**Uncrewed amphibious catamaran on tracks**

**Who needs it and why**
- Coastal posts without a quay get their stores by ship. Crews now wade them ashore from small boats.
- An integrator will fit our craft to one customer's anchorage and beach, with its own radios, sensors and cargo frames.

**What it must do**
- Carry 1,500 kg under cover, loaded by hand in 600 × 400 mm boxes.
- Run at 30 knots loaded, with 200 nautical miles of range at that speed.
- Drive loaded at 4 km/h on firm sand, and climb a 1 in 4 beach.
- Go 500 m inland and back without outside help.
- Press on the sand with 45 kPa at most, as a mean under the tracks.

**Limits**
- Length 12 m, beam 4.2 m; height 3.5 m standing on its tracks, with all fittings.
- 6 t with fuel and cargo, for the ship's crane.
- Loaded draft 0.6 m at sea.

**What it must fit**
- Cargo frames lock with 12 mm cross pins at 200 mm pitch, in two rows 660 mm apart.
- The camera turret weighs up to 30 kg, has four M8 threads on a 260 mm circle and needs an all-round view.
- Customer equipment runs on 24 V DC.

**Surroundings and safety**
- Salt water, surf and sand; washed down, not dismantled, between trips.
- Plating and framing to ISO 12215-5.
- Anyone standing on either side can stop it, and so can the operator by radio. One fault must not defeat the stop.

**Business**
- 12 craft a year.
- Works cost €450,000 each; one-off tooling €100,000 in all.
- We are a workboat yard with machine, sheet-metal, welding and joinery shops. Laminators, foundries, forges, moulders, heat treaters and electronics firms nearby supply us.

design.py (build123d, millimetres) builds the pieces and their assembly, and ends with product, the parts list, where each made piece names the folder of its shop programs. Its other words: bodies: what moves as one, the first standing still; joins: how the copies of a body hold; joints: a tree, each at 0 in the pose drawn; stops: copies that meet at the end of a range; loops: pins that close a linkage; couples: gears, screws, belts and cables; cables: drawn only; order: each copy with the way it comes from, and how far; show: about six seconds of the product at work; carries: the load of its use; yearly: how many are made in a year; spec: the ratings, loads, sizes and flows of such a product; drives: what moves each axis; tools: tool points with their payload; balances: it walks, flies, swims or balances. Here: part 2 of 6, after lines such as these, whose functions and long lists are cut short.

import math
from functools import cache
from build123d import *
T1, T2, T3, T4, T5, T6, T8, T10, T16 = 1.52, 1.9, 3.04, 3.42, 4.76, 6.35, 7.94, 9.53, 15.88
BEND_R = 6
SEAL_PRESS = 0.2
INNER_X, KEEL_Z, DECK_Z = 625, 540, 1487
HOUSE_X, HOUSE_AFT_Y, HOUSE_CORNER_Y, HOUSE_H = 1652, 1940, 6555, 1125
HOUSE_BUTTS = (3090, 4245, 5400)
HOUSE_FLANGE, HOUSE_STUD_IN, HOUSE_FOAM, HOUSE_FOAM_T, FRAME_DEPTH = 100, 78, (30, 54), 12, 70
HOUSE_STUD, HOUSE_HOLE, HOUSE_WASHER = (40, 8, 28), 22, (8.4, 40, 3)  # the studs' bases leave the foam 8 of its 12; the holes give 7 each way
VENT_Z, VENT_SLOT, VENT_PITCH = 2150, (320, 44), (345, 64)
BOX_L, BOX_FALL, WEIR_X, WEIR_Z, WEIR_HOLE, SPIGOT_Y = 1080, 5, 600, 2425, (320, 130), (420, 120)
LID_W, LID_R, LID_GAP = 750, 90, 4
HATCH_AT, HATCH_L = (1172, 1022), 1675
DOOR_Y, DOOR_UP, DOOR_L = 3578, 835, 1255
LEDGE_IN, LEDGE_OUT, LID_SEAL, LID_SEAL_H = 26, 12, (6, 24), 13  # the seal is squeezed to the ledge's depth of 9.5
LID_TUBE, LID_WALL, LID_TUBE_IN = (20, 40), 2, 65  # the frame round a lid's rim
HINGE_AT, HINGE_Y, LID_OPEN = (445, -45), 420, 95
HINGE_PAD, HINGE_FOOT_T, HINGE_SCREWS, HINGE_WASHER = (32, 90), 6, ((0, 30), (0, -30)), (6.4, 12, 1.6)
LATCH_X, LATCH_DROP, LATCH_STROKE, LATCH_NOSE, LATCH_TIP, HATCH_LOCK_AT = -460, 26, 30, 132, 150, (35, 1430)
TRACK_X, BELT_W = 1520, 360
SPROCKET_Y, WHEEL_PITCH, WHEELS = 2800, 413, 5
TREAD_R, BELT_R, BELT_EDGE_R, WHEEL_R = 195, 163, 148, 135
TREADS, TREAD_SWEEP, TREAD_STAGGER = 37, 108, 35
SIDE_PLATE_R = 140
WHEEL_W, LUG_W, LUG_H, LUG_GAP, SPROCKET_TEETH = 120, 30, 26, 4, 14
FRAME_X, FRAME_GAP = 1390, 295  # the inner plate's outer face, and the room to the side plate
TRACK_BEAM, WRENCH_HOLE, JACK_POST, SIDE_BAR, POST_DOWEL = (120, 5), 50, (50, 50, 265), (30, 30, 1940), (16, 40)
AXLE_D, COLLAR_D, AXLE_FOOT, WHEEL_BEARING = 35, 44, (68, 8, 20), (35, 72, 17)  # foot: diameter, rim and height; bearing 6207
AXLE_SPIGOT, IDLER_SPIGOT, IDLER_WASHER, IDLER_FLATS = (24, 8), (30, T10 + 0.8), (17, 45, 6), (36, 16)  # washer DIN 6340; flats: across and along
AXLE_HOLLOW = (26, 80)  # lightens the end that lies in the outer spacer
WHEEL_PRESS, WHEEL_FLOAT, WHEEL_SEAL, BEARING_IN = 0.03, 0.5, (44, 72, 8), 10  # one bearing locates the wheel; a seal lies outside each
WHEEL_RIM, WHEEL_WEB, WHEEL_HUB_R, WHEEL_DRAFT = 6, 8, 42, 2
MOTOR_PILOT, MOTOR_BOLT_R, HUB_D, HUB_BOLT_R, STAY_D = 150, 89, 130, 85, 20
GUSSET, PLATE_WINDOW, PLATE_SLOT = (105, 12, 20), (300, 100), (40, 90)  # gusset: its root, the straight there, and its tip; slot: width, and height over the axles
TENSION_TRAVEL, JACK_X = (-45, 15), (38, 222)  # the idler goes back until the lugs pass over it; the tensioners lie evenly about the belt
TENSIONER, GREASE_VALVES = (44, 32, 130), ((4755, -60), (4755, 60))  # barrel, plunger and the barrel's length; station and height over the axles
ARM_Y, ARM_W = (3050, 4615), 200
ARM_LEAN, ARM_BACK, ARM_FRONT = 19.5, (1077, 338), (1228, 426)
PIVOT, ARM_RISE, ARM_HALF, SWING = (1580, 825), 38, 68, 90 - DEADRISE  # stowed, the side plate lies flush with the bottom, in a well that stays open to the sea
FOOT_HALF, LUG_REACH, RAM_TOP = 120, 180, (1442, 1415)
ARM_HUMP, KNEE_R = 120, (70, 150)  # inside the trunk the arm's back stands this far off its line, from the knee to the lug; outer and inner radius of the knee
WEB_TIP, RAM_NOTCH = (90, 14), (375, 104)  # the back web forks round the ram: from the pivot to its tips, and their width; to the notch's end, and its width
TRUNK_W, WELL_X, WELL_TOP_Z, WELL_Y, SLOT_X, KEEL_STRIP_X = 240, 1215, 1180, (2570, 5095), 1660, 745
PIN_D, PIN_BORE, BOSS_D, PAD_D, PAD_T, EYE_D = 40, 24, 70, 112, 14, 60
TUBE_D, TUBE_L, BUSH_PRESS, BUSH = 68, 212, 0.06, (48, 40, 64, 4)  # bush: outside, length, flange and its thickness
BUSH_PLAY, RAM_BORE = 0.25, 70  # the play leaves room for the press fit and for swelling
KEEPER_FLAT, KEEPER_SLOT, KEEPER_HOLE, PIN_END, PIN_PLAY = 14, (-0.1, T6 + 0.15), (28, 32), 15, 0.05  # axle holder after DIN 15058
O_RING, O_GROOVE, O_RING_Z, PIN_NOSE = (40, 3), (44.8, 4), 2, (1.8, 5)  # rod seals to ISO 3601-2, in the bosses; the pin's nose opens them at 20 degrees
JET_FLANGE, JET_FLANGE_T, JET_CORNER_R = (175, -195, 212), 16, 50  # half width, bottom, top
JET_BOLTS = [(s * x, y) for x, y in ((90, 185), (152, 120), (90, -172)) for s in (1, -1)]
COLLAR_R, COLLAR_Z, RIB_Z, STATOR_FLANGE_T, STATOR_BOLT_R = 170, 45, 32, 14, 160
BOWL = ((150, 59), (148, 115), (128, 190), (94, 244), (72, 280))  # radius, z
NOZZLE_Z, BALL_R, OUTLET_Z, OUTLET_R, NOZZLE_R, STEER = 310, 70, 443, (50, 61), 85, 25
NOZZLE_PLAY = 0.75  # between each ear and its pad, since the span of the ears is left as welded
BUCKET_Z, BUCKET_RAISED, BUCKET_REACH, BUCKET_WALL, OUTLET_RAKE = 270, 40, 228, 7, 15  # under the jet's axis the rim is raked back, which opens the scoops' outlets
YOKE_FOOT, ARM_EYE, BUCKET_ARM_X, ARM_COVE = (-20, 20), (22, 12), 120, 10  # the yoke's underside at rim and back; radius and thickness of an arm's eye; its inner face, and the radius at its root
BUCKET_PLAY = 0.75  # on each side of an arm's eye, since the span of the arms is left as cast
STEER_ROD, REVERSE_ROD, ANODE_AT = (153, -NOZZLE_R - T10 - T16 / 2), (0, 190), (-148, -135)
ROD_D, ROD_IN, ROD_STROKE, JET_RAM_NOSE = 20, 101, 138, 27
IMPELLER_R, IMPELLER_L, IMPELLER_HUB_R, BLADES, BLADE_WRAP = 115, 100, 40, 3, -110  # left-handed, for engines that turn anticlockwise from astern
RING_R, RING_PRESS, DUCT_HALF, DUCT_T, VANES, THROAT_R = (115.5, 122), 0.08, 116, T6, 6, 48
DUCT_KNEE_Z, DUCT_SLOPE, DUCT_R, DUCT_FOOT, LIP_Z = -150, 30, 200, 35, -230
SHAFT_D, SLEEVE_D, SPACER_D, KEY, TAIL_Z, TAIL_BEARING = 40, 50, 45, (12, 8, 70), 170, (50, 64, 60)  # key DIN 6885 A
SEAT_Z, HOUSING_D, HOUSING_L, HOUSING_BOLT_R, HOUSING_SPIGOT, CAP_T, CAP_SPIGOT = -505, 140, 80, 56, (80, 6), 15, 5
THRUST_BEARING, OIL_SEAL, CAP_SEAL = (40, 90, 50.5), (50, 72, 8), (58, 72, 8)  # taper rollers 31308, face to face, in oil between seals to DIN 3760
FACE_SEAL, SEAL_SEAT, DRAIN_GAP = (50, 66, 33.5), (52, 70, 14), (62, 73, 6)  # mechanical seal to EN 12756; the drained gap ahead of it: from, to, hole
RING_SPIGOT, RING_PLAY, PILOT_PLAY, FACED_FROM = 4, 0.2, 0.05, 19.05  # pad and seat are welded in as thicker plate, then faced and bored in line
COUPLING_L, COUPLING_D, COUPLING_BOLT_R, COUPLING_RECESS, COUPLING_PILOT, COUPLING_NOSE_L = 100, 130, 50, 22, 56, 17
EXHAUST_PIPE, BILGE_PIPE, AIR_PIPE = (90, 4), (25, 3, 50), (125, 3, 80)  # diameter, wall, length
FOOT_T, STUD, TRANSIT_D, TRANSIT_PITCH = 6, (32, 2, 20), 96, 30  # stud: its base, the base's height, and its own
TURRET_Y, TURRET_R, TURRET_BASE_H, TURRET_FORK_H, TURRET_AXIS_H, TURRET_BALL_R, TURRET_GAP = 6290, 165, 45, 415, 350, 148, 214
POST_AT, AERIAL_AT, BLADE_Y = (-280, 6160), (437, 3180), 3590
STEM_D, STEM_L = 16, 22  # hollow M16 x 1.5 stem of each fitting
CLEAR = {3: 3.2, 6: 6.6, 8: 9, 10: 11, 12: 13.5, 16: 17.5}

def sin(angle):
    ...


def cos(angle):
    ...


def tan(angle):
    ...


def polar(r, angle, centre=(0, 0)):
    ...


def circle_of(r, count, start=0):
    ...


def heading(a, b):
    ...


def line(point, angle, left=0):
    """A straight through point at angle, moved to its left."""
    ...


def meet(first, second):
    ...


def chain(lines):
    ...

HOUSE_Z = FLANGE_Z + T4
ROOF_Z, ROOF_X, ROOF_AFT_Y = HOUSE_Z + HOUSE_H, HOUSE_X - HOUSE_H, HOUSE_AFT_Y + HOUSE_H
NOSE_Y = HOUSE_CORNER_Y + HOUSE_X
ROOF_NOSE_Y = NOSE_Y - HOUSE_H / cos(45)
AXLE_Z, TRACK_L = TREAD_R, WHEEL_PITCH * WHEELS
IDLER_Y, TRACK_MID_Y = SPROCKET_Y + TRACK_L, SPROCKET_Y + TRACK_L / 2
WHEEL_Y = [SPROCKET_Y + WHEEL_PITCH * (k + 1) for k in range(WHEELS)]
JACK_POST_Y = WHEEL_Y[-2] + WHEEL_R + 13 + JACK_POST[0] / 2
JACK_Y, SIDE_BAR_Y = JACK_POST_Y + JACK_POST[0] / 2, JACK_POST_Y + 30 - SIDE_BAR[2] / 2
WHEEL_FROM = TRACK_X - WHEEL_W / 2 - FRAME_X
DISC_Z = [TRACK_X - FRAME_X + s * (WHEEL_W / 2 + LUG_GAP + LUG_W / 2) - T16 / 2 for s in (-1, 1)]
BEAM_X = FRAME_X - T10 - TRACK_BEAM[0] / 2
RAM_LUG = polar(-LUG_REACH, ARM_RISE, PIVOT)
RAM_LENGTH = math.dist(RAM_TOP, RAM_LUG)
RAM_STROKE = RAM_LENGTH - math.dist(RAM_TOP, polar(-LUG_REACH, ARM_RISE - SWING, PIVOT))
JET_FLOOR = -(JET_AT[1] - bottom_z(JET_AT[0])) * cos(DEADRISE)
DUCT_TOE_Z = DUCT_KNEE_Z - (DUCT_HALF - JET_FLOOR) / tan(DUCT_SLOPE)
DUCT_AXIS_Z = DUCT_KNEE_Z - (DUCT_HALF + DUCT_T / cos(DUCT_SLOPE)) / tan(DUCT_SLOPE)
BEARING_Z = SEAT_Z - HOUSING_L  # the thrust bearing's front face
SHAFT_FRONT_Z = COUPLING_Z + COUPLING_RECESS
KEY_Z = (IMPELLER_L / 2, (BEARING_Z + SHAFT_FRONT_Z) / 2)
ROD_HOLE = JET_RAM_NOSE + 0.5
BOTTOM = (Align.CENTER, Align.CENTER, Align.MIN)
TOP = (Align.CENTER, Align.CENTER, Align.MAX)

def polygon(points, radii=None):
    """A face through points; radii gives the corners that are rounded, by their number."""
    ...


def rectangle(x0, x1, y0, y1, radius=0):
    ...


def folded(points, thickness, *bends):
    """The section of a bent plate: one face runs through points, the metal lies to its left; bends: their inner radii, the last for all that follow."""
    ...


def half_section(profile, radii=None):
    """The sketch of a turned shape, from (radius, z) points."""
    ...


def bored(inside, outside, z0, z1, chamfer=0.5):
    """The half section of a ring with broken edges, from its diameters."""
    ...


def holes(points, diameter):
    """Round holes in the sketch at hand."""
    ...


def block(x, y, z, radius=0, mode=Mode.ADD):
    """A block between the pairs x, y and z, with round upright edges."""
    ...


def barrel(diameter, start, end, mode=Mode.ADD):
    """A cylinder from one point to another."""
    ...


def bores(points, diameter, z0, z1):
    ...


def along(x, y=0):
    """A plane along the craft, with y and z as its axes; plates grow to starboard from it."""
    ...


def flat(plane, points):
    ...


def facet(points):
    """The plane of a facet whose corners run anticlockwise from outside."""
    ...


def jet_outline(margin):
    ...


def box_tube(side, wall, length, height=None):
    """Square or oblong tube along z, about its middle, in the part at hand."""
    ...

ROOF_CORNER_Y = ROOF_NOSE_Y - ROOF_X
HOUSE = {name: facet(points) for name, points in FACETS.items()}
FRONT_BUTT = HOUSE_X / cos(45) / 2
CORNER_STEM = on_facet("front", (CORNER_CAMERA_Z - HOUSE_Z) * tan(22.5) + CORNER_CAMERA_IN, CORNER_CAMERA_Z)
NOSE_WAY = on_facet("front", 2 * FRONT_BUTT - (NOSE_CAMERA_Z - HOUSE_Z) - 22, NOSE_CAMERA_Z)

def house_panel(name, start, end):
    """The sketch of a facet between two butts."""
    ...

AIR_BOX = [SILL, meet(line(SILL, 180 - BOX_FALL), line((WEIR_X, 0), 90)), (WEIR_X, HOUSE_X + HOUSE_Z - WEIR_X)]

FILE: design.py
def make_air_box(inlet):
    """A water trap: its floor drains out through the lowest slots, and the air passes high in its wall.."""
    with BuildPart() as box:
        with BuildSketch(Plane.XZ):
            add(folded(AIR_BOX, T1))
        extrude(amount=BOX_L / 2, both=True)
        with BuildSketch(along(WEIR_X)), Locations((0, WEIR_Z)):
            if inlet:
                with GridLocations(VENT_PITCH[0], 0, 3, 1):
                    RectangleRounded(*WEIR_HOLE, 20)
            else:
                with Locations(*((y, 0) for y in SPIGOT_Y)):
                    Circle(AIR_PIPE[0] / 2 + 0.2)
        extrude(amount=-T1, mode=Mode.SUBTRACT)
    return box.part


def make_box_end():
    with BuildPart() as plate:
        with BuildSketch():
            add(polygon(AIR_BOX, {1: BEND_R}))
        extrude(amount=T1)
    return plate.part


def make_house_front(nose):
    with BuildPart() as plate:
        with BuildSketch():
            add(house_panel("front", FRONT_BUTT + 60, NOSE_Y) if nose else house_panel("front", -10, FRONT_BUTT + 60))
            holes([CORNER_STEM], STEM_D + 0.5)
            holes([NOSE_WAY], 10)
        extrude(amount=T2)
    return plate.part


TURRET_SCREWS = circle_of(130, 4, 45)


def make_roof(n):
    plan = [(ROOF_X, ROOF_AFT_Y), (ROOF_X, ROOF_CORNER_Y), (0, ROOF_NOSE_Y), (-ROOF_X, ROOF_CORNER_Y), (-ROOF_X, ROOF_AFT_Y)]
    with BuildPart() as plate:
        with BuildSketch():
            add(polygon(plan))
            add(rectangle(-HOUSE_X, HOUSE_X, *(0, HOUSE_BUTTS[1], NOSE_Y)[n - 1:n + 1]), mode=Mode.INTERSECT)
            holes([AERIAL_AT, (-AERIAL_AT[0], AERIAL_AT[1]), (0, BLADE_Y), POST_AT], STEM_D + 0.5)
            holes([(0, TURRET_Y)], 60)
            holes([(x, TURRET_Y + y) for x, y in TURRET_SCREWS], CLEAR[8])
        extrude(amount=T3)
    return plate.part


def make_house_frame():
    """Half of a portal frame.."""
    inside = chain([line((0, HOUSE_Z), 0), line((HOUSE_X, HOUSE_Z), 135, FRAME_DEPTH), line((0, ROOF_Z), 180, FRAME_DEPTH), line((0, 0), 90)])
    with BuildPart() as frame:
        with BuildSketch():
            add(polygon([*inside, (0, ROOF_Z), (ROOF_X, ROOF_Z), (HOUSE_X, HOUSE_Z)], {1: 150}))
        extrude(amount=T3)
    return frame.part


def foot_line(inset):
    """The starboard half of the deckhouse's foot, moved inward: aft middle, aft corner, butt, fore corner, nose."""
    centre = line((0, 0), 90)
    points = chain([centre, line((0, HOUSE_AFT_Y), 0, inset), line((HOUSE_X, 0), 90, inset), line((0, NOSE_Y), 135, inset), centre])
    return [*points[:2], (HOUSE_X - inset, HOUSE_BUTTS[1]), *points[2:]]


def foot_studs(n):
    a, b = foot_line(HOUSE_STUD_IN)[n - 1:n + 1]
    count = (2, 3, 3, 3)[n - 1]
    return [polar(math.dist(a, b) * (k + 0.4) / count, heading(a, b), a) for k in range(count)]


def foot_strip(n, outer, inner):
    return polygon([*foot_line(outer)[n - 1:n + 1], *foot_line(inner)[n - 1:n + 1][::-1]])


def make_house_flange(n):
    """Strip n of the flange that the deckhouse is bolted down by; it lands on the studs' bases."""
    with BuildPart() as strip:
        with BuildSketch():
            add(foot_strip(n, -4, HOUSE_FLANGE))
            holes(foot_studs(n), HOUSE_HOLE)
        extrude(amount=T4)
    return strip.part


def make_house_gasket(n):
    """Foam under the flange, outside the studs.."""
    with BuildPart() as strip:
        extrude(foot_strip(n, *HOUSE_FOAM), HOUSE_FOAM_T)
    return strip.part


# ---------------------------------------------------------------- Hatches and door: x toward the hinges, z outward from the plating's inside

LIDS = [Plane((s * HATCH_AT[0], HATCH_AT[1], DECK_Z), (s, 0, 0), (0, 0, 1)) for s in (1, -1)]
LIDS.append(Plane(HOUSE["side"].from_local_coords((DOOR_Y - HOUSE_AFT_Y, DOOR_UP)), (0, -1, 0), HOUSE["side"].z_dir))
LID_TUBE_X, LEDGE_Z = LID_W / 2 - LID_TUBE_IN, -T10 - T4


def make_lid(length, t):
    with BuildPart() as lid:
        with BuildSketch():
            RectangleRounded(LID_W - 2 * LID_GAP, length - 2 * LID_GAP, LID_R - LID_GAP)
        extrude(amount=t)
    return lid.part


def make_lid_ring(length, outer, inner, thickness):
    """The ledge that a lid shuts on, or the ring that sets it down; its edges lie outer and inner inside the opening."""
    with BuildPart() as ring:
        with BuildSketch():
            RectangleRounded(LID_W - 2 * outer, length - 2 * outer, LID_R - outer)
            RectangleRounded(LID_W - 2 * inner, length - 2 * inner, LID_R - inner, mode=Mode.SUBTRACT)
        extrude(amount=thickness)
    return ring.part


def make_lid_seal(length):
    """Bought: a soft hollow bulb, which pushes back with 0.08 N a millimetre; its hollow is left out."""
    with BuildPart() as seal:
        add(make_lid_ring(length, *LID_SEAL, LID_SEAL_H))
        fillet(seal.edges().group_by(Axis.Z)[-1], 6)
    return seal.part


def make_lid_stiffener(length):
    """A long side of a lid's frame: one carries the hinges, and the latches' bolts hold the other by the lower edges of its cross holes.."""
    hole = LID_TUBE[1] / 2 - LATCH_DROP + 0.45
    with BuildPart() as tube:
        box_tube(LID_TUBE[0], LID_WALL, length - 2 * LID_TUBE_IN + LID_TUBE[0], LID_TUBE[1])
        for z in (HINGE_Y, -HINGE_Y):
            barrel(13, (-LID_TUBE[0], hole, z), (LID_TUBE[0], hole, z), Mode.SUBTRACT)
    return tube.part


def make_lid_rail():
    """A short side of a lid's frame.."""
    with BuildPart() as tube:
        box_tube(LID_TUBE[0], LID_WALL, 2 * LID_TUBE_X - LID_TUBE[0], LID_TUBE[1])
        barrel(8, (0, 0, 0), (0, -LID_TUBE[1], 0), Mode.SUBTRACT)
    return tube.part


def make_hinge_bracket():
    """Bought: the fork of a concealed weld-on counterbalance hinge, about its pin.."""
    with BuildPart() as fork:
        block((-24, 24), (-24, 24), (-HINGE_AT[1] - 8, -HINGE_AT[1]), 4)
        for y in (-17, 7):
            block((-16, 16), (y, y + 10), (-16, -HINGE_AT[1] - 4))
        barrel(12, (0, -17, 0), (0, 17, 0))
    return fork.part


def make_hinge_neck():
    """Bought: the hinge's gooseneck."""
    edge = (LID_W / 2 - LEDGE_IN - HINGE_AT[0], LEDGE_Z - HINGE_AT[1])
    leg = heading((0, 0), edge) + math.degrees(math.asin(10 / math.hypot(*edge))) + LID_OPEN
    x, top, (width, length) = LID_TUBE_X - HINGE_AT[0], -LID_TUBE[1] - T10 - HINGE_AT[1], HINGE_PAD
    with BuildPart() as neck:
        with BuildSketch(Plane.XZ):
            Circle(145)
            Circle(125, mode=Mode.SUBTRACT)
            add(polygon([(0, 0), (-100, top), (-300, top), (-300, -300), polar(300, leg)]), mode=Mode.INTERSECT)
            with Locations(polar(67, leg)):
                SlotCenterToCenter(134, 20, rotation=leg)
            Circle(15)
            Circle(6.05, mode=Mode.SUBTRACT)
        extrude(amount=6.8, both=True)
        block((x - width / 2, x + width / 2), (-length / 2, length / 2), (top - HINGE_FOOT_T, top), 4)
        bores([(x, y) for _, y in HINGE_SCREWS], 8, top - HINGE_FOOT_T, top)
    return neck.part


def make_hinge_pad():
    """Welded under a lid's frame on the bench, and tapped for a hinge's foot.."""
    with BuildPart() as pad:
        with BuildSketch():
            RectangleRounded(*HINGE_PAD, 4)
            holes(HINGE_SCREWS, 6)
        extrude(amount=T10)
    return pad.part


def feet(points, size=30, studs=True):
    """Bolting lugs for M8, on the part at hand; on studs they stand on the studs' bases."""
    xs, ys = zip(*points)
    block((min(xs) - size / 2, max(xs) + size / 2), (min(ys) - size / 2, max(ys) + size / 2), (0, FOOT_T), 6)
    bores(points, CLEAR[8], -1, FOOT_T + 1)
    if studs:
        bores(points, STUD[0] + 2, -1, STUD[1])


def make_latch_case():
    """Bought: it draws its bolt while it is powered or its release cable is pulled, and a spring shoots it. Its nose guides the bolt, and shims on its studs set the squeeze.."""
    with BuildPart() as case:
        feet(UNIT_STUDS["Latch case"])
        block((-50, 50), (-26, 26), (0, 42), 5)
        barrel(20, (50, 0, LATCH_DROP), (LATCH_NOSE, 0, LATCH_DROP))
        barrel(12.2, (-40, 0, LATCH_DROP), (LATCH_NOSE, 0, LATCH_DROP), Mode.SUBTRACT)
    return case.part


def make_latch_bolt():
    """Bought: its bevel faces the lid, which pushes it back in shutting.."""
    with BuildPart() as bolt:
        barrel(12, (0, 0, LATCH_STROKE - 40), (0, 0, LATCH_TIP))
        split(bisect_by=Plane((5, 0, LATCH_TIP), z_dir=(1, 0, -1)))
    return bolt.part


# ---------------------------------------------------------------- Legs

def arm_edges(back, front):
    """The arm's back and front edges, each from the foot up to the pivot, moved into the arm."""
    up = 90 + ARM_LEAN
    return ([line(ARM_BACK, up, -back), line(PIVOT, ARM_RISE, ARM_HUMP - back)], [line(ARM_FRONT, up, front), line(PIVOT, ARM_RISE, front - ARM_HALF)])


def across_arm(reach):
    return line(polar(-reach, ARM_RISE, PIVOT), ARM_RISE + 90)


def keeper_holes(centre=(0, 0), angle=0):
    return [polar(s * KEEPER_HOLE[0], angle, polar(KEEPER_HOLE[1], angle + 90, centre)) for s in (1, -1)]


def make_arm_cheek():
    back, front = arm_edges(0, 0)
    sole, instep, plate_x, half = line((0, AXLE_Z - FOOT_HALF), 0), line((0, AXLE_Z + FOOT_HALF), 0), FRAME_X - T10, TRACK_BEAM[0] / 2
    *spine, hump = chain([sole, *back, across_arm(WEB_TIP[0] - 10)])
    crown = polar(ARM_HALF, heading(PIVOT, hump) - math.degrees(math.acos(ARM_HALF / math.dist(PIVOT, hump))), PIVOT)
    outline = [*spine, hump, crown, *chain([instep, *front, across_arm(0)])[::-1], (plate_x, AXLE_Z + FOOT_HALF), (plate_x, AXLE_Z - FOOT_HALF)]
    with BuildPart() as cheek:
        with BuildSketch():
            add(polygon(outline, {0: 30, 1: KNEE_R[0], 2: 60, 5: KNEE_R[1], 6: 45}))
            with Locations(PIVOT):
                Circle(ARM_HALF)
            add(rectangle(BEAM_X - half - 0.2, FRAME_X + 20, AXLE_Z - half - 0.2, AXLE_Z + half + 0.2, 5), mode=Mode.SUBTRACT)
            holes([PIVOT], TUBE_D + 0.4)
            holes([RAM_LUG], PIN_D + 0.3)
            holes(keeper_holes(RAM_LUG, ARM_RISE + 90), 8)
            with Locations(HOSE_EXIT):
                SlotOverall(62, 40, rotation=0, mode=Mode.SUBTRACT)
        extrude(amount=T10)
    return cheek.part


HOSE_EXIT = (BEAM_X - 8, AXLE_Z + 87)
WEB_BACK, WEB_FRONT = 10, 30  # how far the webs lie inside the cheeks' edges; the hoses run in the front recess


def make_arm_web(front):
    (back_edges, front_edges), half = arm_edges(WEB_BACK, WEB_FRONT), ARM_W / 2 - T10
    if front:
        points = chain([line((0, AXLE_Z - 20), 0), *front_edges, across_arm(50)])
        points[0] = meet(line((0, AXLE_Z + TRACK_BEAM[0] / 2 + 6), 0), front_edges[0])
    else:
        points = chain([line((0, AXLE_Z - FOOT_HALF + 25), 0), *back_edges, across_arm(WEB_TIP[0])])[::-1]
    with BuildPart() as web:
        with BuildSketch():
            add(folded(points, T5, KNEE_R[1] + WEB_FRONT if front else KNEE_R[0] - WEB_BACK - 5))
        extrude(amount=half, both=True)
        if not front:
            (tip, strip), (end, wide) = WEB_TIP, RAM_NOTCH
            flank = [(tip - 1, half - strip), (LUG_REACH, wide / 2), (end, wide / 2)]
            with BuildSketch(Plane((*PIVOT, 0), (*polar(-1, ARM_RISE), 0), (*polar(1, ARM_RISE + 90), 0))):
                add(polygon([*flank, *((u, -v) for u, v in flank[::-1])], {1: 100, 2: wide / 2 - 2, 3: wide / 2 - 2, 4: 100}))
            extrude(amount=ARM_HUMP, mode=Mode.SUBTRACT)
    return web.part


def make_pivot_tube():
    with BuildPart() as tube:
        revolve(bored(BUSH[0] - BUSH_PRESS, TUBE_D, -TUBE_L / 2, TUBE_L / 2, 1), Axis.Z)
    return tube.part


BOSS_GAP = TUBE_L + 2 * (BUSH[3] + T3) + 1
SHIM = (BUSH[2], PIN_D + 0.5)  # its gauge is picked when the leg is hung, to take up the two weldments' error


def make_boss():
    """A pin's seat, welded through a trunk wall: pad on the dry side, spigot in the trunk, and the O-ring's groove between them."""
    bore, spigot, pad, length = PIN_D / 2, BOSS_D / 2, PAD_D / 2, T6 + (TRUNK_W - BOSS_GAP) / 2
    with BuildPart() as boss:
        revolve(half_section([(bore, 1 - length), (bore + 1, -length), (spigot - 1, -length), (spigot, 1 - length), (spigot, 0), (pad, 0),
                              (pad, PAD_T - 1), (pad - 1, PAD_T), (bore + 1, PAD_T), (bore, PAD_T - 1)]), Axis.Z)
        bores([(0, 0)], O_GROOVE[0], O_RING_Z - O_GROOVE[1] / 2, O_RING_Z + O_GROOVE[1] / 2)
        bores(keeper_holes(), 8, 0, PAD_T)
    return boss.part


def make_pin(span):
    """Hollow, so that a draw bar pulls it; z = 0 is the face that its keeper lies on, and only its nose and its ground length pass a seal."""
    r, bore = (PIN_D - PIN_PLAY) / 2, PIN_BORE / 2
    with BuildPart() as pin:
        revolve(half_section([(bore, -span), (r - PIN_NOSE[0], -span), (r, PIN_NOSE[1] - span), (r, PIN_END - 1), (r - 1, PIN_END), (bore, PIN_END)]), Axis.Z)
        block((-PIN_D, PIN_D), (KEEPER_FLAT, PIN_D), KEEPER_SLOT, mode=Mode.SUBTRACT)
    return pin.part


def make_keeper():
    with BuildPart() as keeper:
        with BuildSketch():
            add(rectangle(-41, 41, KEEPER_FLAT + 0.1, 45, 8))
            holes(keeper_holes(), CLEAR[8])
        extrude(amount=T6)
    return keeper.part


def make_pivot_bush():
    """Bought; z = 0 under its flange."""
    bore, (outside, length, flange, t) = (PIN_D + BUSH_PLAY) / 2, BUSH
    with BuildPart() as bush:
        revolve(half_section([(bore, -length), (outside / 2 - 0.5, -length), (outside / 2, 1 - length), (outside / 2, 0), (flange / 2, 0), (flange / 2, t), (bore, t)]), Axis.Z)
    return bush.part


def make_o_ring():
    with BuildPart() as ring:
        Torus((O_RING[0] + O_RING[1]) / 2, O_RING[1] / 2)
    return ring.part


def ram_eye(room):
    """A cross tube fills the room between the pin's supports, so that the pin hardly bends."""
    half = room / 2 - 0.5
    barrel(EYE_D, (0, -half, 0), (0, half, 0))
    barrel(PIN_D + 0.05, (0, -half, 0), (0, half, 0), Mode.SUBTRACT)


def make_ram_barrel():
    """Bought: about its top eye, with its load-holding valves.."""
    bore, tube, gland = RAM_BORE / 2, RAM_BORE / 2 + 6, RAM_BORE / 2 + 9
    with BuildPart() as ram:
        revolve(half_section([(0, -21), (21, -21), (21, -42), (tube, -52), (tube, -350), (gland, -350), (gland, -395), (18.05, -395), (18.05, -365),
                              (bore, -365), (bore, -334 + RAM_STROKE), (0, -334 + RAM_STROKE)]), Axis.Z)
        block((-75, -bore - 2), (-28, 28), (-150, -80), 4)
        ram_eye(BOSS_GAP)
    return ram.part


def make_ram_rod():
    """Bought: the 36 rod and its piston, about the rod's eye.."""
    r, piston = RAM_BORE / 2 - 0.05, RAM_LENGTH - 365
    with BuildPart() as rod:
        revolve(half_section([(0, 21), (18, 21), (18, piston), (r, piston), (r, piston + 30), (0, piston + 30)]), Axis.Z)
        ram_eye(ARM_W - 2 * T10)
    return rod.part


# ---------------------------------------------------------------- Track units

BEAM_L = ARM_Y[1] - ARM_Y[0] + ARM_W
MOTOR_BOLTS, HUB_BOLTS = circle_of(MOTOR_BOLT_R, 6), circle_of(HUB_BOLT_R, 7, 360 / 14)
SPROCKET_STAYS = circle_of(HUB_BOLT_R, 7)
GUSSET_ROOTS = ((ARM_Y[0] - ARM_W / 2, -1), (ARM_Y[1] + ARM_W / 2, 1), (ARM_Y[0] - ARM_W / 2 + T10, 1))  # each pair's station, and whether it points fore or aft


def make_track_beam():
    """Each axle's bolt goes in through the large hole and seats on the far wall.."""
    with BuildPart() as beam:
        box_tube(*TRACK_BEAM, BEAM_L)
        for y in WHEEL_Y[:-1]:
            barrel(WRENCH_HOLE, (0, 0, y - TRACK_MID_Y), (-TRACK_BEAM[0], 0, y - TRACK_MID_Y), Mode.SUBTRACT)
            barrel(CLEAR[16], (0, 0, y - TRACK_MID_Y), (TRACK_BEAM[0], 0, y - TRACK_MID_Y), Mode.SUBTRACT)
    return beam.part


def motor_holes(play):
    holes([(SPROCKET_Y, AXLE_Z)], MOTOR_PILOT + play)
    holes([(SPROCKET_Y + v, AXLE_Z + u) for u, v in MOTOR_BOLTS], CLEAR[12])


def make_inner_plate():
    with BuildPart() as plate:
        with BuildSketch():
            with Locations((TRACK_MID_Y, AXLE_Z)):
                SlotCenterToCenter(TRACK_L, 2 * (WHEEL_R - 5))
            motor_holes(0.3)
            holes([(y, AXLE_Z) for y in WHEEL_Y[:-1]], AXLE_SPIGOT[0] + 0.3)
            holes([(y, AXLE_Z + z) for y, z in GREASE_VALVES], 10)
            with Locations((IDLER_Y + sum(TENSION_TRAVEL) / 2, AXLE_Z)):
                SlotCenterToCenter(TENSION_TRAVEL[1] - TENSION_TRAVEL[0], IDLER_SPIGOT[0] + 0.5, mode=Mode.SUBTRACT)
            with Locations((TRACK_MID_Y, AXLE_Z)), GridLocations(WHEEL_PITCH, 0, 3, 1):
                SlotOverall(*PLATE_WINDOW, mode=Mode.SUBTRACT)  # welded to the beam all round
                with Locations((0, PLATE_SLOT[1])):
                    SlotOverall(PLATE_WINDOW[0], PLATE_SLOT[0], mode=Mode.SUBTRACT)  # lightened over the beam only, since stones lift the belt against the lower edge
        extrude(amount=T10)
    return plate.part


def make_motor_pad():
    """Doubles the inner plate behind the motor's flange, between the gussets and up to the arm."""
    half = FOOT_HALF - T10
    with BuildPart() as pad:
        with BuildSketch():
            add(rectangle(SPROCKET_Y, ARM_Y[0] - ARM_W / 2, AXLE_Z - half, AXLE_Z + half))
            with Locations((SPROCKET_Y, AXLE_Z)):
                Circle(half)
            motor_holes(1)
        extrude(amount=T10)
    return pad.part


def make_track_side_plate():
    with BuildPart() as plate:
        with BuildSketch():
            with Locations((TRACK_MID_Y, AXLE_Z)):
                SlotCenterToCenter(TRACK_L, 2 * SIDE_PLATE_R)
        extrude(amount=T5)
    return plate.part


def make_gusset():
    """Braces an end of the inner plate from the arm."""
    (root, straight, tip), length = GUSSET, ARM_W - 2 * T10 - 0.2
    with BuildPart() as gusset:
        with BuildSketch():
            add(polygon([(0, 0), (-root, 0), (-root, straight), (-tip, length), (0, length)]))
        extrude(amount=T10)
    return gusset.part


def make_jack_post():
    """Backs the two tensioners: welded to the inner plate, and dowelled into the side bar.."""
    with BuildPart() as post:
        Box(*JACK_POST, align=BOTTOM)
        for z in JACK_X:
            barrel(CLEAR[12], (-JACK_POST[0], 0, z), (JACK_POST[0], 0, z), Mode.SUBTRACT)
        bores([(0, 0)], POST_DOWEL[0], JACK_POST[2] - POST_DOWEL[1] / 2 - 6, JACK_POST[2])
    return post.part


def make_tensioner_barrel():
    """Bought: a grease cylinder, screwed to the post by its base.."""
    outside, bore, length = TENSIONER
    with BuildPart() as cylinder:
        Cylinder(outside / 2, length, align=BOTTOM)
        bores([(0, 0)], bore + 0.1, 30, length)
        bores([(0, 0)], 12, 0, 24)
    return cylinder.part


def make_tensioner_plunger():
    """Bought: it bears on the idler's axle.."""
    tip = IDLER_Y - COLLAR_D / 2 - JACK_Y
    with BuildPart() as plunger:
        barrel(TENSIONER[1], (0, 0, 30 - TENSION_TRAVEL[0]), (0, 0, tip))
    return plunger.part

def make_grease_valve():
    """Bought: a gun on its nipple tightens the belt, and its bleed screw slackens it."""
    with BuildPart() as valve:
        Cylinder(5, 16, align=TOP)
        hexagon(19, 0, 22)
        barrel(6.5, (0, 0, 22), (0, 0, 31))
    return valve.part


def make_side_bar():
    """Welded inside the side plate: the axles' bolts screw into it, and it holds the end of the jack post.."""
    with BuildPart() as bar:
        Box(*SIDE_BAR)
        for y in WHEEL_Y[:-1]:
            barrel(16, (-SIDE_BAR[0], 0, y - SIDE_BAR_Y), (SIDE_BAR[0], 0, y - SIDE_BAR_Y), Mode.SUBTRACT)
        barrel(POST_DOWEL[0] + 0.5, (-SIDE_BAR[0], 0, JACK_POST_Y - SIDE_BAR_Y), (SIDE_BAR[0], 0, JACK_POST_Y - SIDE_BAR_Y), Mode.SUBTRACT)
    return bar.part


def make_idler_guide():
    """Welded inside the side plate: the idler's nut slides in its slot, which keeps it from turning.."""
    travel = TENSION_TRAVEL[1] - TENSION_TRAVEL[0]
    with BuildPart() as guide:
        with BuildSketch():
            RectangleRounded(travel + 90, 90, 20)
            RectangleRounded(travel + COLLAR_D + 2, IDLER_FLATS[0] + 0.5, 8, mode=Mode.SUBTRACT)
        extrude(amount=T10)
    return guide.part


AXLE_L = FRAME_GAP - SIDE_BAR[0] - 0.5
BEARING_AT = (WHEEL_FROM + BEARING_IN, WHEEL_FROM + WHEEL_W - BEARING_IN - WHEEL_BEARING[2])


def make_axle(spigot_size):
    """A tube on a wide foot, with a spigot into the inner plate."""
    (bore, seat, collar, foot, spigot), end = (d / 2 for d in (CLEAR[16], AXLE_D, COLLAR_D, AXLE_FOOT[0], spigot_size[0])), -spigot_size[1]
    with BuildPart() as axle:
        revolve(half_section([(bore, end), (spigot - 1, end), (spigot, end + 1), (spigot, 0), (foot - 0.5, 0), (foot, 0.5), (foot, AXLE_FOOT[1]),
                              (collar, AXLE_FOOT[2]), (collar, BEARING_AT[0] - 2), (collar - 1, BEARING_AT[0]), (seat, BEARING_AT[0]), (seat, AXLE_L - 1), (seat - 1, AXLE_L), (bore, AXLE_L)]), Axis.Z)
        bores([(0, 0)], AXLE_HOLLOW[0], AXLE_L - AXLE_HOLLOW[1], AXLE_L)
    return axle.part


MIDDLE_SPACER_L, OUTER_SPACER_L = BEARING_AT[1] - BEARING_AT[0] - WHEEL_BEARING[2], FRAME_GAP - SIDE_BAR[0] - BEARING_AT[1] - WHEEL_BEARING[2]


def make_spacer(length):
    with BuildPart() as spacer:
        revolve(bored(AXLE_D + 0.2, COLLAR_D, 0, length), Axis.Z)
    return spacer.part


def make_idler_nut():
    """The idler's outer spacer and the nut of its bolt."""
    bore, collar, end = AXLE_D / 2 + 0.1, COLLAR_D / 2, OUTER_SPACER_L + SIDE_BAR[0] - 0.5
    with BuildPart() as nut:
        revolve(half_section([(bore, 0.5), (bore + 0.5, 0), (collar - 0.5, 0), (collar, 0.5), (collar, end - 1), (collar - 1, end), (8, end), (8, OUTER_SPACER_L), (bore, OUTER_SPACER_L)]), Axis.Z)
        for s in (1, -1):
            block((-collar, collar), sorted((s * IDLER_FLATS[0] / 2, s * COLLAR_D)), (end - IDLER_FLATS[1], end), mode=Mode.SUBTRACT)
    return nut.part


def wheel_pockets(stock=0):
    """The half sections of the two cast hollows beside the wheel's web."""
    floor, mouth = (WHEEL_W - WHEEL_WEB) / 2, -stock - 1
    walls = [(r + way * z * tan(WHEEL_DRAFT), z) for r, way, z in ((WHEEL_HUB_R, 1, mouth), (WHEEL_R - WHEEL_RIM, -1, mouth), (WHEEL_R - WHEEL_RIM, -1, floor), (WHEEL_HUB_R, 1, floor))]
    return [half_section(points, {2: 6, 3: 6}) for points in (walls, [(r, WHEEL_W - z) for r, z in walls])]


def make_wheel():
    """Road wheel and idler: it runs between the belt's two rows of lugs, and its hub is packed with grease.."""
    seat, deep, w, bore = (WHEEL_BEARING[1] - WHEEL_PRESS) / 2, BEARING_IN + WHEEL_BEARING[2], WHEEL_W, 32.5
    with BuildPart() as wheel:
        revolve(half_section([(bore, deep), (seat, deep), (seat, 1), (seat + 1, 0), (WHEEL_R - 3, 0), (WHEEL_R, 3), (WHEEL_R, w - 3), (WHEEL_R - 3, w),
                              (seat + 1, w), (seat, w - 1), (seat, w - deep - WHEEL_FLOAT), (bore, w - deep - WHEEL_FLOAT)]), Axis.Z)
        for pocket in wheel_pockets():
            revolve(pocket, Axis.Z, mode=Mode.SUBTRACT)
    return wheel.part


def make_bearing_ring(bearing, outer):
    """Bought: the inner ring, or the outer with its balls and seals."""
    bore, outside, width = bearing
    parting = bore + 0.32 * (outside - bore)
    with BuildPart() as ring:
        revolve(bored(parting + 0.1, outside, 0, width) if outer else bored(bore, parting, 0, width), Axis.Z)
    return ring.part


def make_sprocket_disc(inner):
    """One toothed disc for each row of lugs."""
    root = WHEEL_R - LUG_H - 3
    gap = polygon([(root, -13.5), (WHEEL_R + 4, -25.5), (WHEEL_R + 4, 25.5), (root, 13.5)], {0: 6, 3: 6})
    with BuildPart() as disc:
        with BuildSketch() as teeth:
            Circle(WHEEL_R)
            with PolarLocations(0, SPROCKET_TEETH, 180 / SPROCKET_TEETH):
                add(gap, mode=Mode.SUBTRACT)
            fillet([v for v in teeth.vertices() if math.hypot(v.X, v.Y) > WHEEL_R - 0.01 and abs(v.Y) > 0.01], 6)
            Circle(HUB_D / 2 + 0.5, mode=Mode.SUBTRACT)
            holes(SPROCKET_STAYS, STAY_D)
            holes(HUB_BOLTS, CLEAR[12] if inner else STAY_D)
        extrude(amount=T16)
    return disc.part


def make_sprocket_bar():
    """Welded into both discs.."""
    with BuildPart() as bar:
        Cylinder(STAY_D / 2, DISC_Z[1] - DISC_Z[0] + T16)
    return bar.part


def make_track_motor():
    """Bought: the fixed part of a piston motor with brake and planetary hub."""
    with BuildPart() as motor:
        revolve(half_section([(0, -95), (52, -95), (60, -87), (60, -20), (MOTOR_PILOT / 2 - 1, -20), (MOTOR_PILOT / 2, -19), (MOTOR_PILOT / 2, 0),
                              (103, 0), (103, 24), (52, 24), (52, 200), (0, 200)]), Axis.Z)
        block((40, 66), (-32, 32), (-92, -40), 4)
        bores(MOTOR_BOLTS, 12, 0, 24)
    return motor.part


def make_track_hub():
    """Bought: the motor's turning hub.."""
    hub = HUB_D / 2
    with BuildPart() as part:
        revolve(half_section([(52.1, 24.2), (70, 24.2), (70, 26), (100, 26), (100, DISC_Z[0]), (hub, DISC_Z[0]), (hub, 222), (hub - 8, 230), (0, 230), (0, 200.2), (52.1, 200.2)]), Axis.Z)
        bores(HUB_BOLTS, 12, 26, DISC_Z[0])
    return part.part


LUG_PITCH = 2 * TRACK_L / (2 * TREADS - SPROCKET_TEETH)
CORD_R = LUG_PITCH * SPROCKET_TEETH / (2 * math.pi)


def on_belt(s, x):
    """The plane at s along the belt's cords, from the top of the sprocket forward: its x runs with the belt, its y out from the wheels' centres."""
    half_turn = math.pi * CORD_R
    back, s = divmod(s % (2 * TREADS * LUG_PITCH), TRACK_L + half_turn)
    angle = -180 * back - math.degrees(max(s - TRACK_L, 0) / CORD_R)
    y = TRACK_L - min(s, TRACK_L) if back else min(s, TRACK_L)
    return Plane((x, y, 0), (0, cos(angle), sin(angle)), (1, 0, 0))


def make_belt():
    """Bought: an endless corded rubber track with chevron bars outside and two rows of drive lugs inside."""
    bar = polygon([(-19, BELT_R - 6), (19, BELT_R - 6), (10, TREAD_R), (-10, TREAD_R)])
    lug = polygon([(-20, WHEEL_R + 4), (20, WHEEL_R + 4), (7, WHEEL_R - LUG_H), (-7, WHEEL_R - LUG_H)])
    knobs = []
    for k in range(TREADS):
        for side, start in ((-1, -25), (1, -25 - TREAD_STAGGER)):
            start += 2 * k * LUG_PITCH
            straight = on_belt(start, 0).x_dir.dot(on_belt(start + TREAD_SWEEP, 0).x_dir) > 0.99999
            shares = (0, 1) if straight else (0, 0.25, 0.5, 0.75, 1)
            planes = [on_belt(start + TREAD_SWEEP * f, side * (BELT_W / 2 - (BELT_W / 2 - 1) * f)) for f in shares]
            knobs.append(Solid.make_loft([(p * bar).outer_wire() for p in planes], ruled=True))
    for k in range(2 * TREADS):
        for x in (WHEEL_W / 2 + LUG_GAP, -WHEEL_W / 2 - LUG_GAP - LUG_W):
            knobs.append(Solid.extrude(on_belt(k * LUG_PITCH, x) * lug, (LUG_W, 0, 0)))
    with BuildPart() as belt:
        with BuildSketch(Plane.YZ), Locations((TRACK_L / 2, 0)):
            SlotCenterToCenter(TRACK_L, 2 * BELT_R)
            SlotCenterToCenter(TRACK_L, 2 * BELT_EDGE_R, mode=Mode.SUBTRACT)
        extrude(amount=BELT_W / 2, both=True)
        with BuildSketch(Plane.YZ), Locations((TRACK_L / 2, 0)):
            SlotCenterToCenter(TRACK_L, 2 * BELT_EDGE_R + 2)
            SlotCenterToCenter(TRACK_L, 2 * WHEEL_R, mode=Mode.SUBTRACT)
        extrude(amount=WHEEL_W, both=True)
        add(knobs)
    return belt.part


# ---------------------------------------------------------------- Waterjets

STATOR_BOLTS, HOUSING_BOLTS, COUPLING_BOLTS = circle_of(STATOR_BOLT_R, 8, 22.5), circle_of(HOUSING_BOLT_R, 4, 45), circle_of(COUPLING_BOLT_R, 4, 45)
PORT_AT, PORT_D, PORT_SCREWS = (-135, 5), (148, 96), circle_of(61, 6)  # the intake's inspection port
SHAFT_TUBE, FAIRING = (90, 5), (64, 80)  # a corner fairing's legs on the pad, and its length
INTAKE_RIB, TOE_SEAM = (45, 20), 6  # the rib's height and cropped corners; the room that it leaves for the shaft tube's seam


def make_jet_pad():
    """The thick insert in the transom that the jet bolts to; its recess centres the wear ring, and with it housing and stator."""
    with BuildPart() as pad:
        with BuildSketch():
            add(jet_outline(10))
            Circle(RING_R[0], mode=Mode.SUBTRACT)
            holes(JET_BOLTS, 12)
            holes([STEER_ROD, REVERSE_ROD], ROD_HOLE)
        extrude(amount=T16)
        bores([(0, 0)], 2 * RING_R[1] + RING_PLAY, T16 - RING_SPIGOT - 0.2, T16)
    return pad.part


def make_intake_side(port):
    """Drawn along the jet: x aft, y up.."""
    top = DUCT_HALF + DUCT_T + 6
    with BuildPart() as plate:
        with BuildSketch():
            add(polygon([(-T16, JET_FLOOR), (-T16, top), (DUCT_KNEE_Z - 3, top), (DUCT_TOE_Z - 8, JET_FLOOR + 10), (DUCT_TOE_Z - 8, JET_FLOOR)], {2: DUCT_R + DUCT_T + 6}))
            if port:
                holes([PORT_AT], PORT_D[1])
        extrude(amount=DUCT_T)
    return plate.part


def make_flange(diameters, screws, hole, thickness):
    """A round cover, tapped ring, shim or gasket, from its outer and inner diameter.."""
    with BuildPart() as flange:
        with BuildSketch():
            Circle(diameters[0] / 2)
            for inner in diameters[1:]:
                Circle(inner / 2, mode=Mode.SUBTRACT)
            if screws:
                holes(screws, hole)
        extrude(amount=thickness)
    return flange.part


def make_intake_roof():
    """Rolled at its knee, with a foot on the bottom plate."""
    bore = SHAFT_TUBE[0] / 2 - SHAFT_TUBE[1]
    crossing = Plane((DUCT_AXIS_Z, 0, 0), (cos(DUCT_SLOPE), sin(DUCT_SLOPE), 0), (-sin(DUCT_SLOPE), cos(DUCT_SLOPE), 0))
    with BuildPart() as roof:
        with BuildSketch():
            add(folded([(DUCT_TOE_Z - DUCT_FOOT, JET_FLOOR), (DUCT_TOE_Z, JET_FLOOR), (DUCT_KNEE_Z, DUCT_HALF), (-T16, DUCT_HALF)], DUCT_T, 10, DUCT_R))
        extrude(amount=DUCT_HALF, both=True)
        with BuildSketch(crossing):
            Ellipse(bore / sin(DUCT_SLOPE), bore)
        extrude(amount=2 * DUCT_T, both=True, mode=Mode.SUBTRACT)
    return roof.part


LIP = ((-T16, -DUCT_HALF - DUCT_T), (LIP_Z, JET_FLOOR))


def make_intake_lip():
    with BuildPart() as lip:
        Box(math.dist(*LIP), 2 * DUCT_HALF, DUCT_T, align=(Align.MIN, Align.CENTER, Align.MIN))
    return lip.part


def fairing_corners(upper):
    """A triangle across a corner of the intake, from the pad's round opening forward to a point."""
    leg, length = FAIRING
    if upper:
        return [(DUCT_HALF, DUCT_HALF - leg, -T16), (DUCT_HALF - leg, DUCT_HALF, -T16), (DUCT_HALF, DUCT_HALF, -T16 - length)]
    (_, aft), (_, fore) = (meet(line(LIP[0], heading(*LIP), -DUCT_T), line((z, 0), 90)) for z in (-T16 - 3, -T16 - length))
    return [(DUCT_HALF - leg, aft, -T16 - 3), (DUCT_HALF, leg - DUCT_HALF, -T16), (DUCT_HALF, fore, -T16 - length)]


def make_fairing(upper):
    """Leads the square duct into the round pump.."""
    corners = fairing_corners(upper)
    with BuildPart() as plate:
        with BuildSketch():
            add(polygon(flat(facet(corners), corners)))
        extrude(amount=T3)
    return plate.part


def make_grille_bar():
    depth = 26
    with BuildPart() as bar:
        with BuildSketch():
            add(polygon([(LIP_Z, JET_FLOOR - T5), (LIP_Z, JET_FLOOR), (LIP_Z - 12, JET_FLOOR + depth), (DUCT_TOE_Z + depth / tan(DUCT_SLOPE), JET_FLOOR + depth),
                         (DUCT_TOE_Z, JET_FLOOR), (DUCT_TOE_Z, JET_FLOOR - T5)]))
        extrude(amount=T6)
    return bar.part


def make_shaft_tube():
    """Mitred to stand on the intake's roof.."""
    with BuildPart() as tube:
        with BuildSketch(Plane.XY.offset(SEAT_Z + T16)):
            Circle(SHAFT_TUBE[0] / 2)
            Circle(SHAFT_TUBE[0] / 2 - SHAFT_TUBE[1], mode=Mode.SUBTRACT)
        extrude(amount=-SEAT_Z)
        split(bisect_by=Plane((0, 0, DUCT_AXIS_Z), z_dir=(0, cos(DUCT_SLOPE), -sin(DUCT_SLOPE))))
    return tube.part


def make_intake_rib():
    """Stands across the roof at the shaft tube's toe, and leads the impeller's thrust into the intake's sides.."""
    (height, crop), half = INTAKE_RIB, DUCT_HALF - 0.2
    with BuildPart() as rib:
        with BuildSketch():
            add(polygon([(-half, 0), (half, 0), (half, height - crop), (half - crop, height), (crop - half, height), (-half, height - crop)]))
        extrude(amount=T10)
    return rib.part


def make_bearing_seat():
    """The shaft tube's flange."""
    foot = (SEAT_Z + T16 - DUCT_AXIS_Z) * tan(DUCT_SLOPE)
    with BuildPart() as seat:
        with BuildSketch():
            add(polygon([(-HOUSING_D / 2 + 10, HOUSING_D / 2), (0.2 - DUCT_HALF, foot), (DUCT_HALF - 0.2, foot), (HOUSING_D / 2 - 10, HOUSING_D / 2)], {0: 50, 3: 50}))
            Circle((HOUSING_SPIGOT[0] + PILOT_PLAY) / 2, mode=Mode.SUBTRACT)
            holes(HOUSING_BOLTS, 10)
        extrude(amount=T16)
    return seat.part


def make_bearing_housing():
    """z = 0 is the bearing's front face. From the front: the cap's recess, thrust bearing, oil seal, a gap that drains downward, the face seal's seat, and a spigot into the hull's seat.."""
    bearing, oil, water, rim, spigot = (d / 2 for d in (THRUST_BEARING[1], OIL_SEAL[1], SEAL_SEAT[1], HOUSING_D, HOUSING_SPIGOT[0]))
    (gap_from, gap_to, drain), front, end = DRAIN_GAP, -CAP_SPIGOT, HOUSING_L + HOUSING_SPIGOT[1]
    with BuildPart() as housing:
        revolve(half_section([(bearing + 1, front), (rim - 1, front), (rim, front + 1), (rim, HOUSING_L - 1), (rim - 1, HOUSING_L), (spigot, HOUSING_L), (spigot, end - 1), (spigot - 1, end), (water + 1, end),
                              (water, end - 1), (water, gap_to), (30, gap_to), (30, gap_from), (oil, gap_from), (oil, THRUST_BEARING[2] + 1), (oil + 1, THRUST_BEARING[2]),
                              (bearing, THRUST_BEARING[2]), (bearing, front + 1)]), Axis.Z)
        bores(HOUSING_BOLTS, CLEAR[10], front, HOUSING_L)
        barrel(10, (0, 0, THRUST_BEARING[2] / 2), (0, HOUSING_D, THRUST_BEARING[2] / 2), Mode.SUBTRACT)
        barrel(drain, (0, 0, (gap_from + gap_to) / 2), (0, -HOUSING_D, (gap_from + gap_to) / 2), Mode.SUBTRACT)
    return housing.part


def make_bearing_cap():
    """Its spigot enters the bearing's bore: it centres the front oil seal on the shaft, and takes the jet's thrust from the outer ring.."""
    bore, spigot, rim, flange = CAP_SEAL[1] / 2, (THRUST_BEARING[1] - PILOT_PLAY) / 2, HOUSING_D / 2, CAP_T - CAP_SPIGOT
    with BuildPart() as cap:
        revolve(half_section([(bore, 1), (bore + 1, 0), (rim - 1, 0), (rim, 1), (rim, flange - 1), (rim - 1, flange), (spigot, flange), (spigot, CAP_T - 0.5), (spigot - 0.5, CAP_T),
                              (bore + 1, CAP_T), (bore, CAP_T - 1)]), Axis.Z)
        bores(HOUSING_BOLTS, CLEAR[10], 0, flange)
    return cap.part


def make_ring(inside, outside, length, chamfer=0.5):
    """Any plain turned ring, sleeve or washer."""
    with BuildPart() as ring:
        revolve(bored(inside, outside, 0, length, chamfer), Axis.Z)
    return ring.part


def make_seal(size, on_shaft=True, in_bore=True):
    """Bought: its rubber is tight on the shaft, in the bore, or both."""
    inside, outside, width = size
    return make_ring(inside - SEAL_PRESS * on_shaft, outside + SEAL_PRESS * in_bore, width)


SHAFT_PLAY, SHAFT_TAP, KEYWAY_DEPTH, HUB_KEYWAY, HUB_KEYWAY_W = 0.04, 30, 5, SHAFT_D / 2 + 3.3, KEY[0] + 0.1
JOURNAL_D, SLEEVE_LEAD, GRIND_STOCK = SHAFT_D + 0.012, (1.8, 5), 0.2  # the bearing's seat is k5; the seals' lead-in is 20 degrees, to DIN 3760


def make_jet_shaft():
    """Ground bar."""
    front, tail = SHAFT_FRONT_Z + 1, TAIL_Z - 1
    with BuildPart() as shaft:
        barrel(SHAFT_D - SHAFT_PLAY, (0, 0, front), (0, 0, tail))
        barrel(JOURNAL_D, (0, 0, BEARING_Z + 1), (0, 0, BEARING_Z + THRUST_BEARING[2] - 1))
        bores([(0, 0)], 12, front, front + SHAFT_TAP)
        bores([(0, 0)], 12, tail - SHAFT_TAP, tail)
        with BuildSketch(Plane.YZ.offset(SHAFT_D / 2 - KEYWAY_DEPTH)), Locations(*((0, z) for z in KEY_Z)):
            SlotOverall(KEY[2], KEY[0], rotation=90)
        extrude(amount=KEY[1], mode=Mode.SUBTRACT)
    return shaft.part


def make_sleeve(stock=0):
    """The seals or the tail bearing run on it."""
    bore, r, length, (rise, lead) = SHAFT_D / 2, SLEEVE_D / 2, TAIL_Z - IMPELLER_L, SLEEVE_LEAD
    with BuildPart() as sleeve:
        revolve(half_section([(bore, 0.5), (bore + 0.5, 0), (r - rise, 0), (r + stock, lead * (1 + stock / rise)), (r + stock, length - 0.5 - stock), (r - 0.5, length),
                              (bore + 0.5, length), (bore, length - 0.5)]), Axis.Z)
    return sleeve.part


def make_key():
    with BuildPart() as key:
        with BuildSketch(Plane.YZ):
            SlotOverall(KEY[2], KEY[0], rotation=90)
        extrude(amount=KEY[1])
    return key.part


def keyed_bore(z0, z1):
    """The 40 bore with its keyway to DIN 6885, a D10 sliding fit, in the part at hand."""
    bores([(0, 0)], SHAFT_D, z0, z1)
    block((0, HUB_KEYWAY), (-HUB_KEYWAY_W / 2, HUB_KEYWAY_W / 2), (z0, z1), mode=Mode.SUBTRACT)


def make_coupling(stock=0):
    """z = 0 is the face that bolts to the clutch. The cap's oil seal runs on its nose."""
    rim, hub, nose, pilot, (rise, lead) = COUPLING_D / 2, 35, CAP_SEAL[0] / 2, COUPLING_PILOT / 2, SLEEVE_LEAD
    with BuildPart() as coupling:
        revolve(half_section([(0, COUPLING_RECESS), (pilot, COUPLING_RECESS), (pilot, 1), (pilot + 1, 0), (rim - 1, 0), (rim, 1), (rim, 13), (rim - 1, 14), (hub, 14),
                              (hub, COUPLING_L - 23), (nose + stock, COUPLING_L - COUPLING_NOSE_L - stock), (nose + stock, COUPLING_L - lead * (1 + stock / rise)),
                              (nose - rise, COUPLING_L), (0, COUPLING_L)]), Axis.Z)
        keyed_bore(0, COUPLING_L)
        bores(COUPLING_BOLTS, CLEAR[12], 0, 14)
    return coupling.part


# At 3,800 rpm the water comes on 107 a turn: it meets the blades at 3 degrees, and leaves with the swirl that the vanes' inlet angle matches
BLADE_Z, BLADE_PITCH, BLADE_T = 10, (140, 380), (16, 6)  # leading edge; pitch there and at the trailing edge; axial thickness at root and tip
VANE_L, VANE_INLET, VANE_MEAN_R, VANE_T = 84, 68, 86, (4.5, 8)  # the inlet angle holds at the mean radius; thickness at the edges and between
LOFT_SHARES = [k / 8 for k in range(9)]


def blade_plane(share):
    """The radial plane at a share of the blade's wrap, with its origin on the blade's middle."""
    lead, trail = BLADE_PITCH
    rise = abs(BLADE_WRAP) / 360 * share * (lead + (trail - lead) * share / 2)
    return Plane.XZ.shift_origin((0, 0, BLADE_Z + rise)).rotated((0, 0, BLADE_WRAP * share))


def blade_section(share):
    root, tip = (t / 2 * (0.45 + 0.55 * sin(180 * share)) for t in BLADE_T)
    return (blade_plane(share) * polygon([(IMPELLER_HUB_R - 6, -root), (IMPELLER_R + 6, -tip), (IMPELLER_R + 6, tip), (IMPELLER_HUB_R - 6, root)])).outer_wire()


def make_impeller(stock=0):
    """Three blades of rising pitch on a keyed hub."""
    blade = Solid.make_loft([blade_section(share) for share in LOFT_SHARES])
    with BuildPart() as impeller:
        barrel(2 * IMPELLER_HUB_R, (0, 0, -stock), (0, 0, IMPELLER_L + stock))
        with PolarLocations(0, BLADES):
            add(blade)
        barrel(2 * (IMPELLER_R + stock), (0, 0, -10), (0, 0, IMPELLER_L + 10), Mode.INTERSECT)
        if stock:
            bores([(0, 0)], SHAFT_D - 2 * stock, -stock, IMPELLER_L + stock)
        else:
            keyed_bore(0, IMPELLER_L)
    return impeller.part


def housing_ribs():
    """The collar with the steering rod's boss, and a rib to the raised rim of each upper corner, as a sketch."""
    corner, rim = (JET_FLANGE[0] - JET_CORNER_R, JET_FLANGE[2] - JET_CORNER_R), JET_CORNER_R - 6
    with BuildSketch() as ribs:
        SlotArc(Edge.make_three_point_arc(*(polar(rim, angle, corner) for angle in (0, 45, 90))), 8)
        with Locations(corner):
            Rectangle(2 * rim, 12, rotation=heading((0, 0), corner))
        fillet(ribs.vertices().sort_by_distance((*polar(rim, 45, corner), 0))[:2], 8.5)
        mirror(about=Plane.YZ)
        Circle(COLLAR_R)
        with Locations(STEER_ROD):
            Circle(21)
        fillet([v for v in ribs.vertices() if abs(math.hypot(v.X, v.Y) - COLLAR_R) < 0.01 and abs(v.Y) > 1], 8.5)
    return ribs.sketch


def make_impeller_housing():
    with BuildPart() as housing:
        extrude(jet_outline(0), JET_FLANGE_T)
        extrude(housing_ribs(), RIB_Z)
        Cylinder(COLLAR_R, COLLAR_Z, align=BOTTOM)
        bores([(0, 0)], 2 * RING_R[1] - RING_PRESS, 0, COLLAR_Z)
        bores(JET_BOLTS, CLEAR[12], 0, JET_FLANGE_T)
        bores(STATOR_BOLTS, 8, COLLAR_Z - 20, COLLAR_Z)
        bores([STEER_ROD, REVERSE_ROD], JET_RAM_NOSE, 0, RIB_Z)
        bores([ANODE_AT], 8, 0, JET_FLANGE_T)
    return housing.part


FLUSH_HOLE = 5  # in the hub's tip: it draws water through the tail bearing
GRIP_FLATS = (120, 28)  # two flats on the ball, for the vise: across them, and their height
PAD_HALF, PAD_LEDGE, HUB_Z, HUB_R, HUB_CORE_R, STATOR_END_Z = 15, 30, IMPELLER_L + 4, 44, 25, NOZZLE_Z + 30
PIVOT_PADS = ((0, BUCKET_ARM_X - BUCKET_PLAY, BUCKET_Z), (180, BUCKET_ARM_X - BUCKET_PLAY, BUCKET_Z), (90, NOZZLE_R - NOZZLE_PLAY, NOZZLE_Z), (270, NOZZLE_R - NOZZLE_PLAY, NOZZLE_Z))  # way, reach, z


def stator_outside(stock=0):
    """Flange, bowl, ball end and the four pivot pads; with stock, as the pattern has them."""
    back, rim = COLLAR_Z + STATOR_FLANGE_T, COLLAR_R + stock / 2
    lip = (math.sqrt(BALL_R ** 2 - (STATOR_END_Z - NOZZLE_Z) ** 2), STATOR_END_Z)
    with BuildPart() as bowl:
        with BuildSketch(Plane.XZ):
            with BuildLine():
                Polyline(lip, (0, STATOR_END_Z), (0, COLLAR_Z - stock), (rim + stock / 4, COLLAR_Z - stock), (rim, back), BOWL[0])
                Spline(*BOWL, tangents=((-0.03, 1), (-0.3, 1)))
                Line(BOWL[-1], (BALL_R, NOZZLE_Z + 2))
                RadiusArc((BALL_R, NOZZLE_Z + 2), lip, -BALL_R)
            make_face()
        revolve(axis=Axis.Z)
        for way, reach, z in PIVOT_PADS:
            root, wide, proud = z - 120, PAD_HALF + 135 * tan(1.5), reach + 1.5
            outline = polygon([(-wide, root), (wide, root), (PAD_HALF, z + 15), (-PAD_HALF, z + 15)], {2: 12, 3: 12})
            face = [(proud, z + 15)] if stock else [(proud + (15 + PAD_LEDGE) * tan(1.5), z - PAD_LEDGE), (reach, z - PAD_LEDGE), (reach, z + 15)]
            side = polygon([(0, root), (proud + 135 * tan(1.5), root), *face, (0, z + 15)])
            rib = extrude(Plane.YZ * outline, reach + 10, mode=Mode.PRIVATE) & extrude(Plane.XZ * side, 30, both=True, mode=Mode.PRIVATE)
            add(Rot(0, 0, way) * rib)
    return bowl.part


def vane_section(share):
    """A guide vane's section, square to the flow, at a share of its length: it starts on the swirl's slant and ends along the axis."""
    slant, t = tan(VANE_INLET) * (1 - share), VANE_T[0] + (VANE_T[1] - VANE_T[0]) * sin(180 * share)
    lag = math.degrees(slant / VANE_MEAN_R * VANE_L * (1 - share) / 2)
    plane = Plane((0, 0, HUB_Z + 12 + VANE_L * share), (1, 0, 0), (0, slant, 1))
    return (Rot(0, 0, -lag) * (plane * rectangle(HUB_R - 6, 136, -t / 2, t / 2))).outer_wire()


def stator_waterway(stock=0):
    """The room inside the stator: the wear ring's seat, the passages between the vanes, and the outlet."""
    with BuildPart() as way:
        with BuildSketch(Plane.XZ):
            with BuildLine():
                seat, outlet = RING_R[1] + 0.05 - stock, THROAT_R + 4
                Polyline((outlet, NOZZLE_Z - 10), (THROAT_R, STATOR_END_Z), (THROAT_R, STATOR_END_Z + 1), (0, STATOR_END_Z + 1), (0, COLLAR_Z - 10), (seat, COLLAR_Z - 10), (seat, IMPELLER_L - stock),
                         (RING_R[0], IMPELLER_L - stock), (RING_R[0], IMPELLER_L + 8))
                Spline((RING_R[0], IMPELLER_L + 8), (127, 140), (117, 187), (84, 238), (outlet, NOZZLE_Z - 10), tangents=((0.7, 1), (-0.1, 1)))
            make_face()
        revolve(axis=Axis.Z)
        hub = [(0, 250), (6, 250), (HUB_CORE_R - 1, 200), (HUB_CORE_R, HUB_Z - stock), (HUB_R, HUB_Z - stock), (HUB_R, 185), (8, 272), (0, 272)]
        revolve(half_section(hub, {1: 4, 5: 120, 6: 6}), Axis.Z, mode=Mode.SUBTRACT)
        with PolarLocations(0, VANES, 30):
            add(Solid.make_loft([vane_section(share) for share in LOFT_SHARES]), mode=Mode.SUBTRACT)
    return way.part


HUB_BORES = ((TAIL_BEARING[1] - 0.06, HUB_Z + TAIL_BEARING[2] + 2), (54, TAIL_Z + 24))
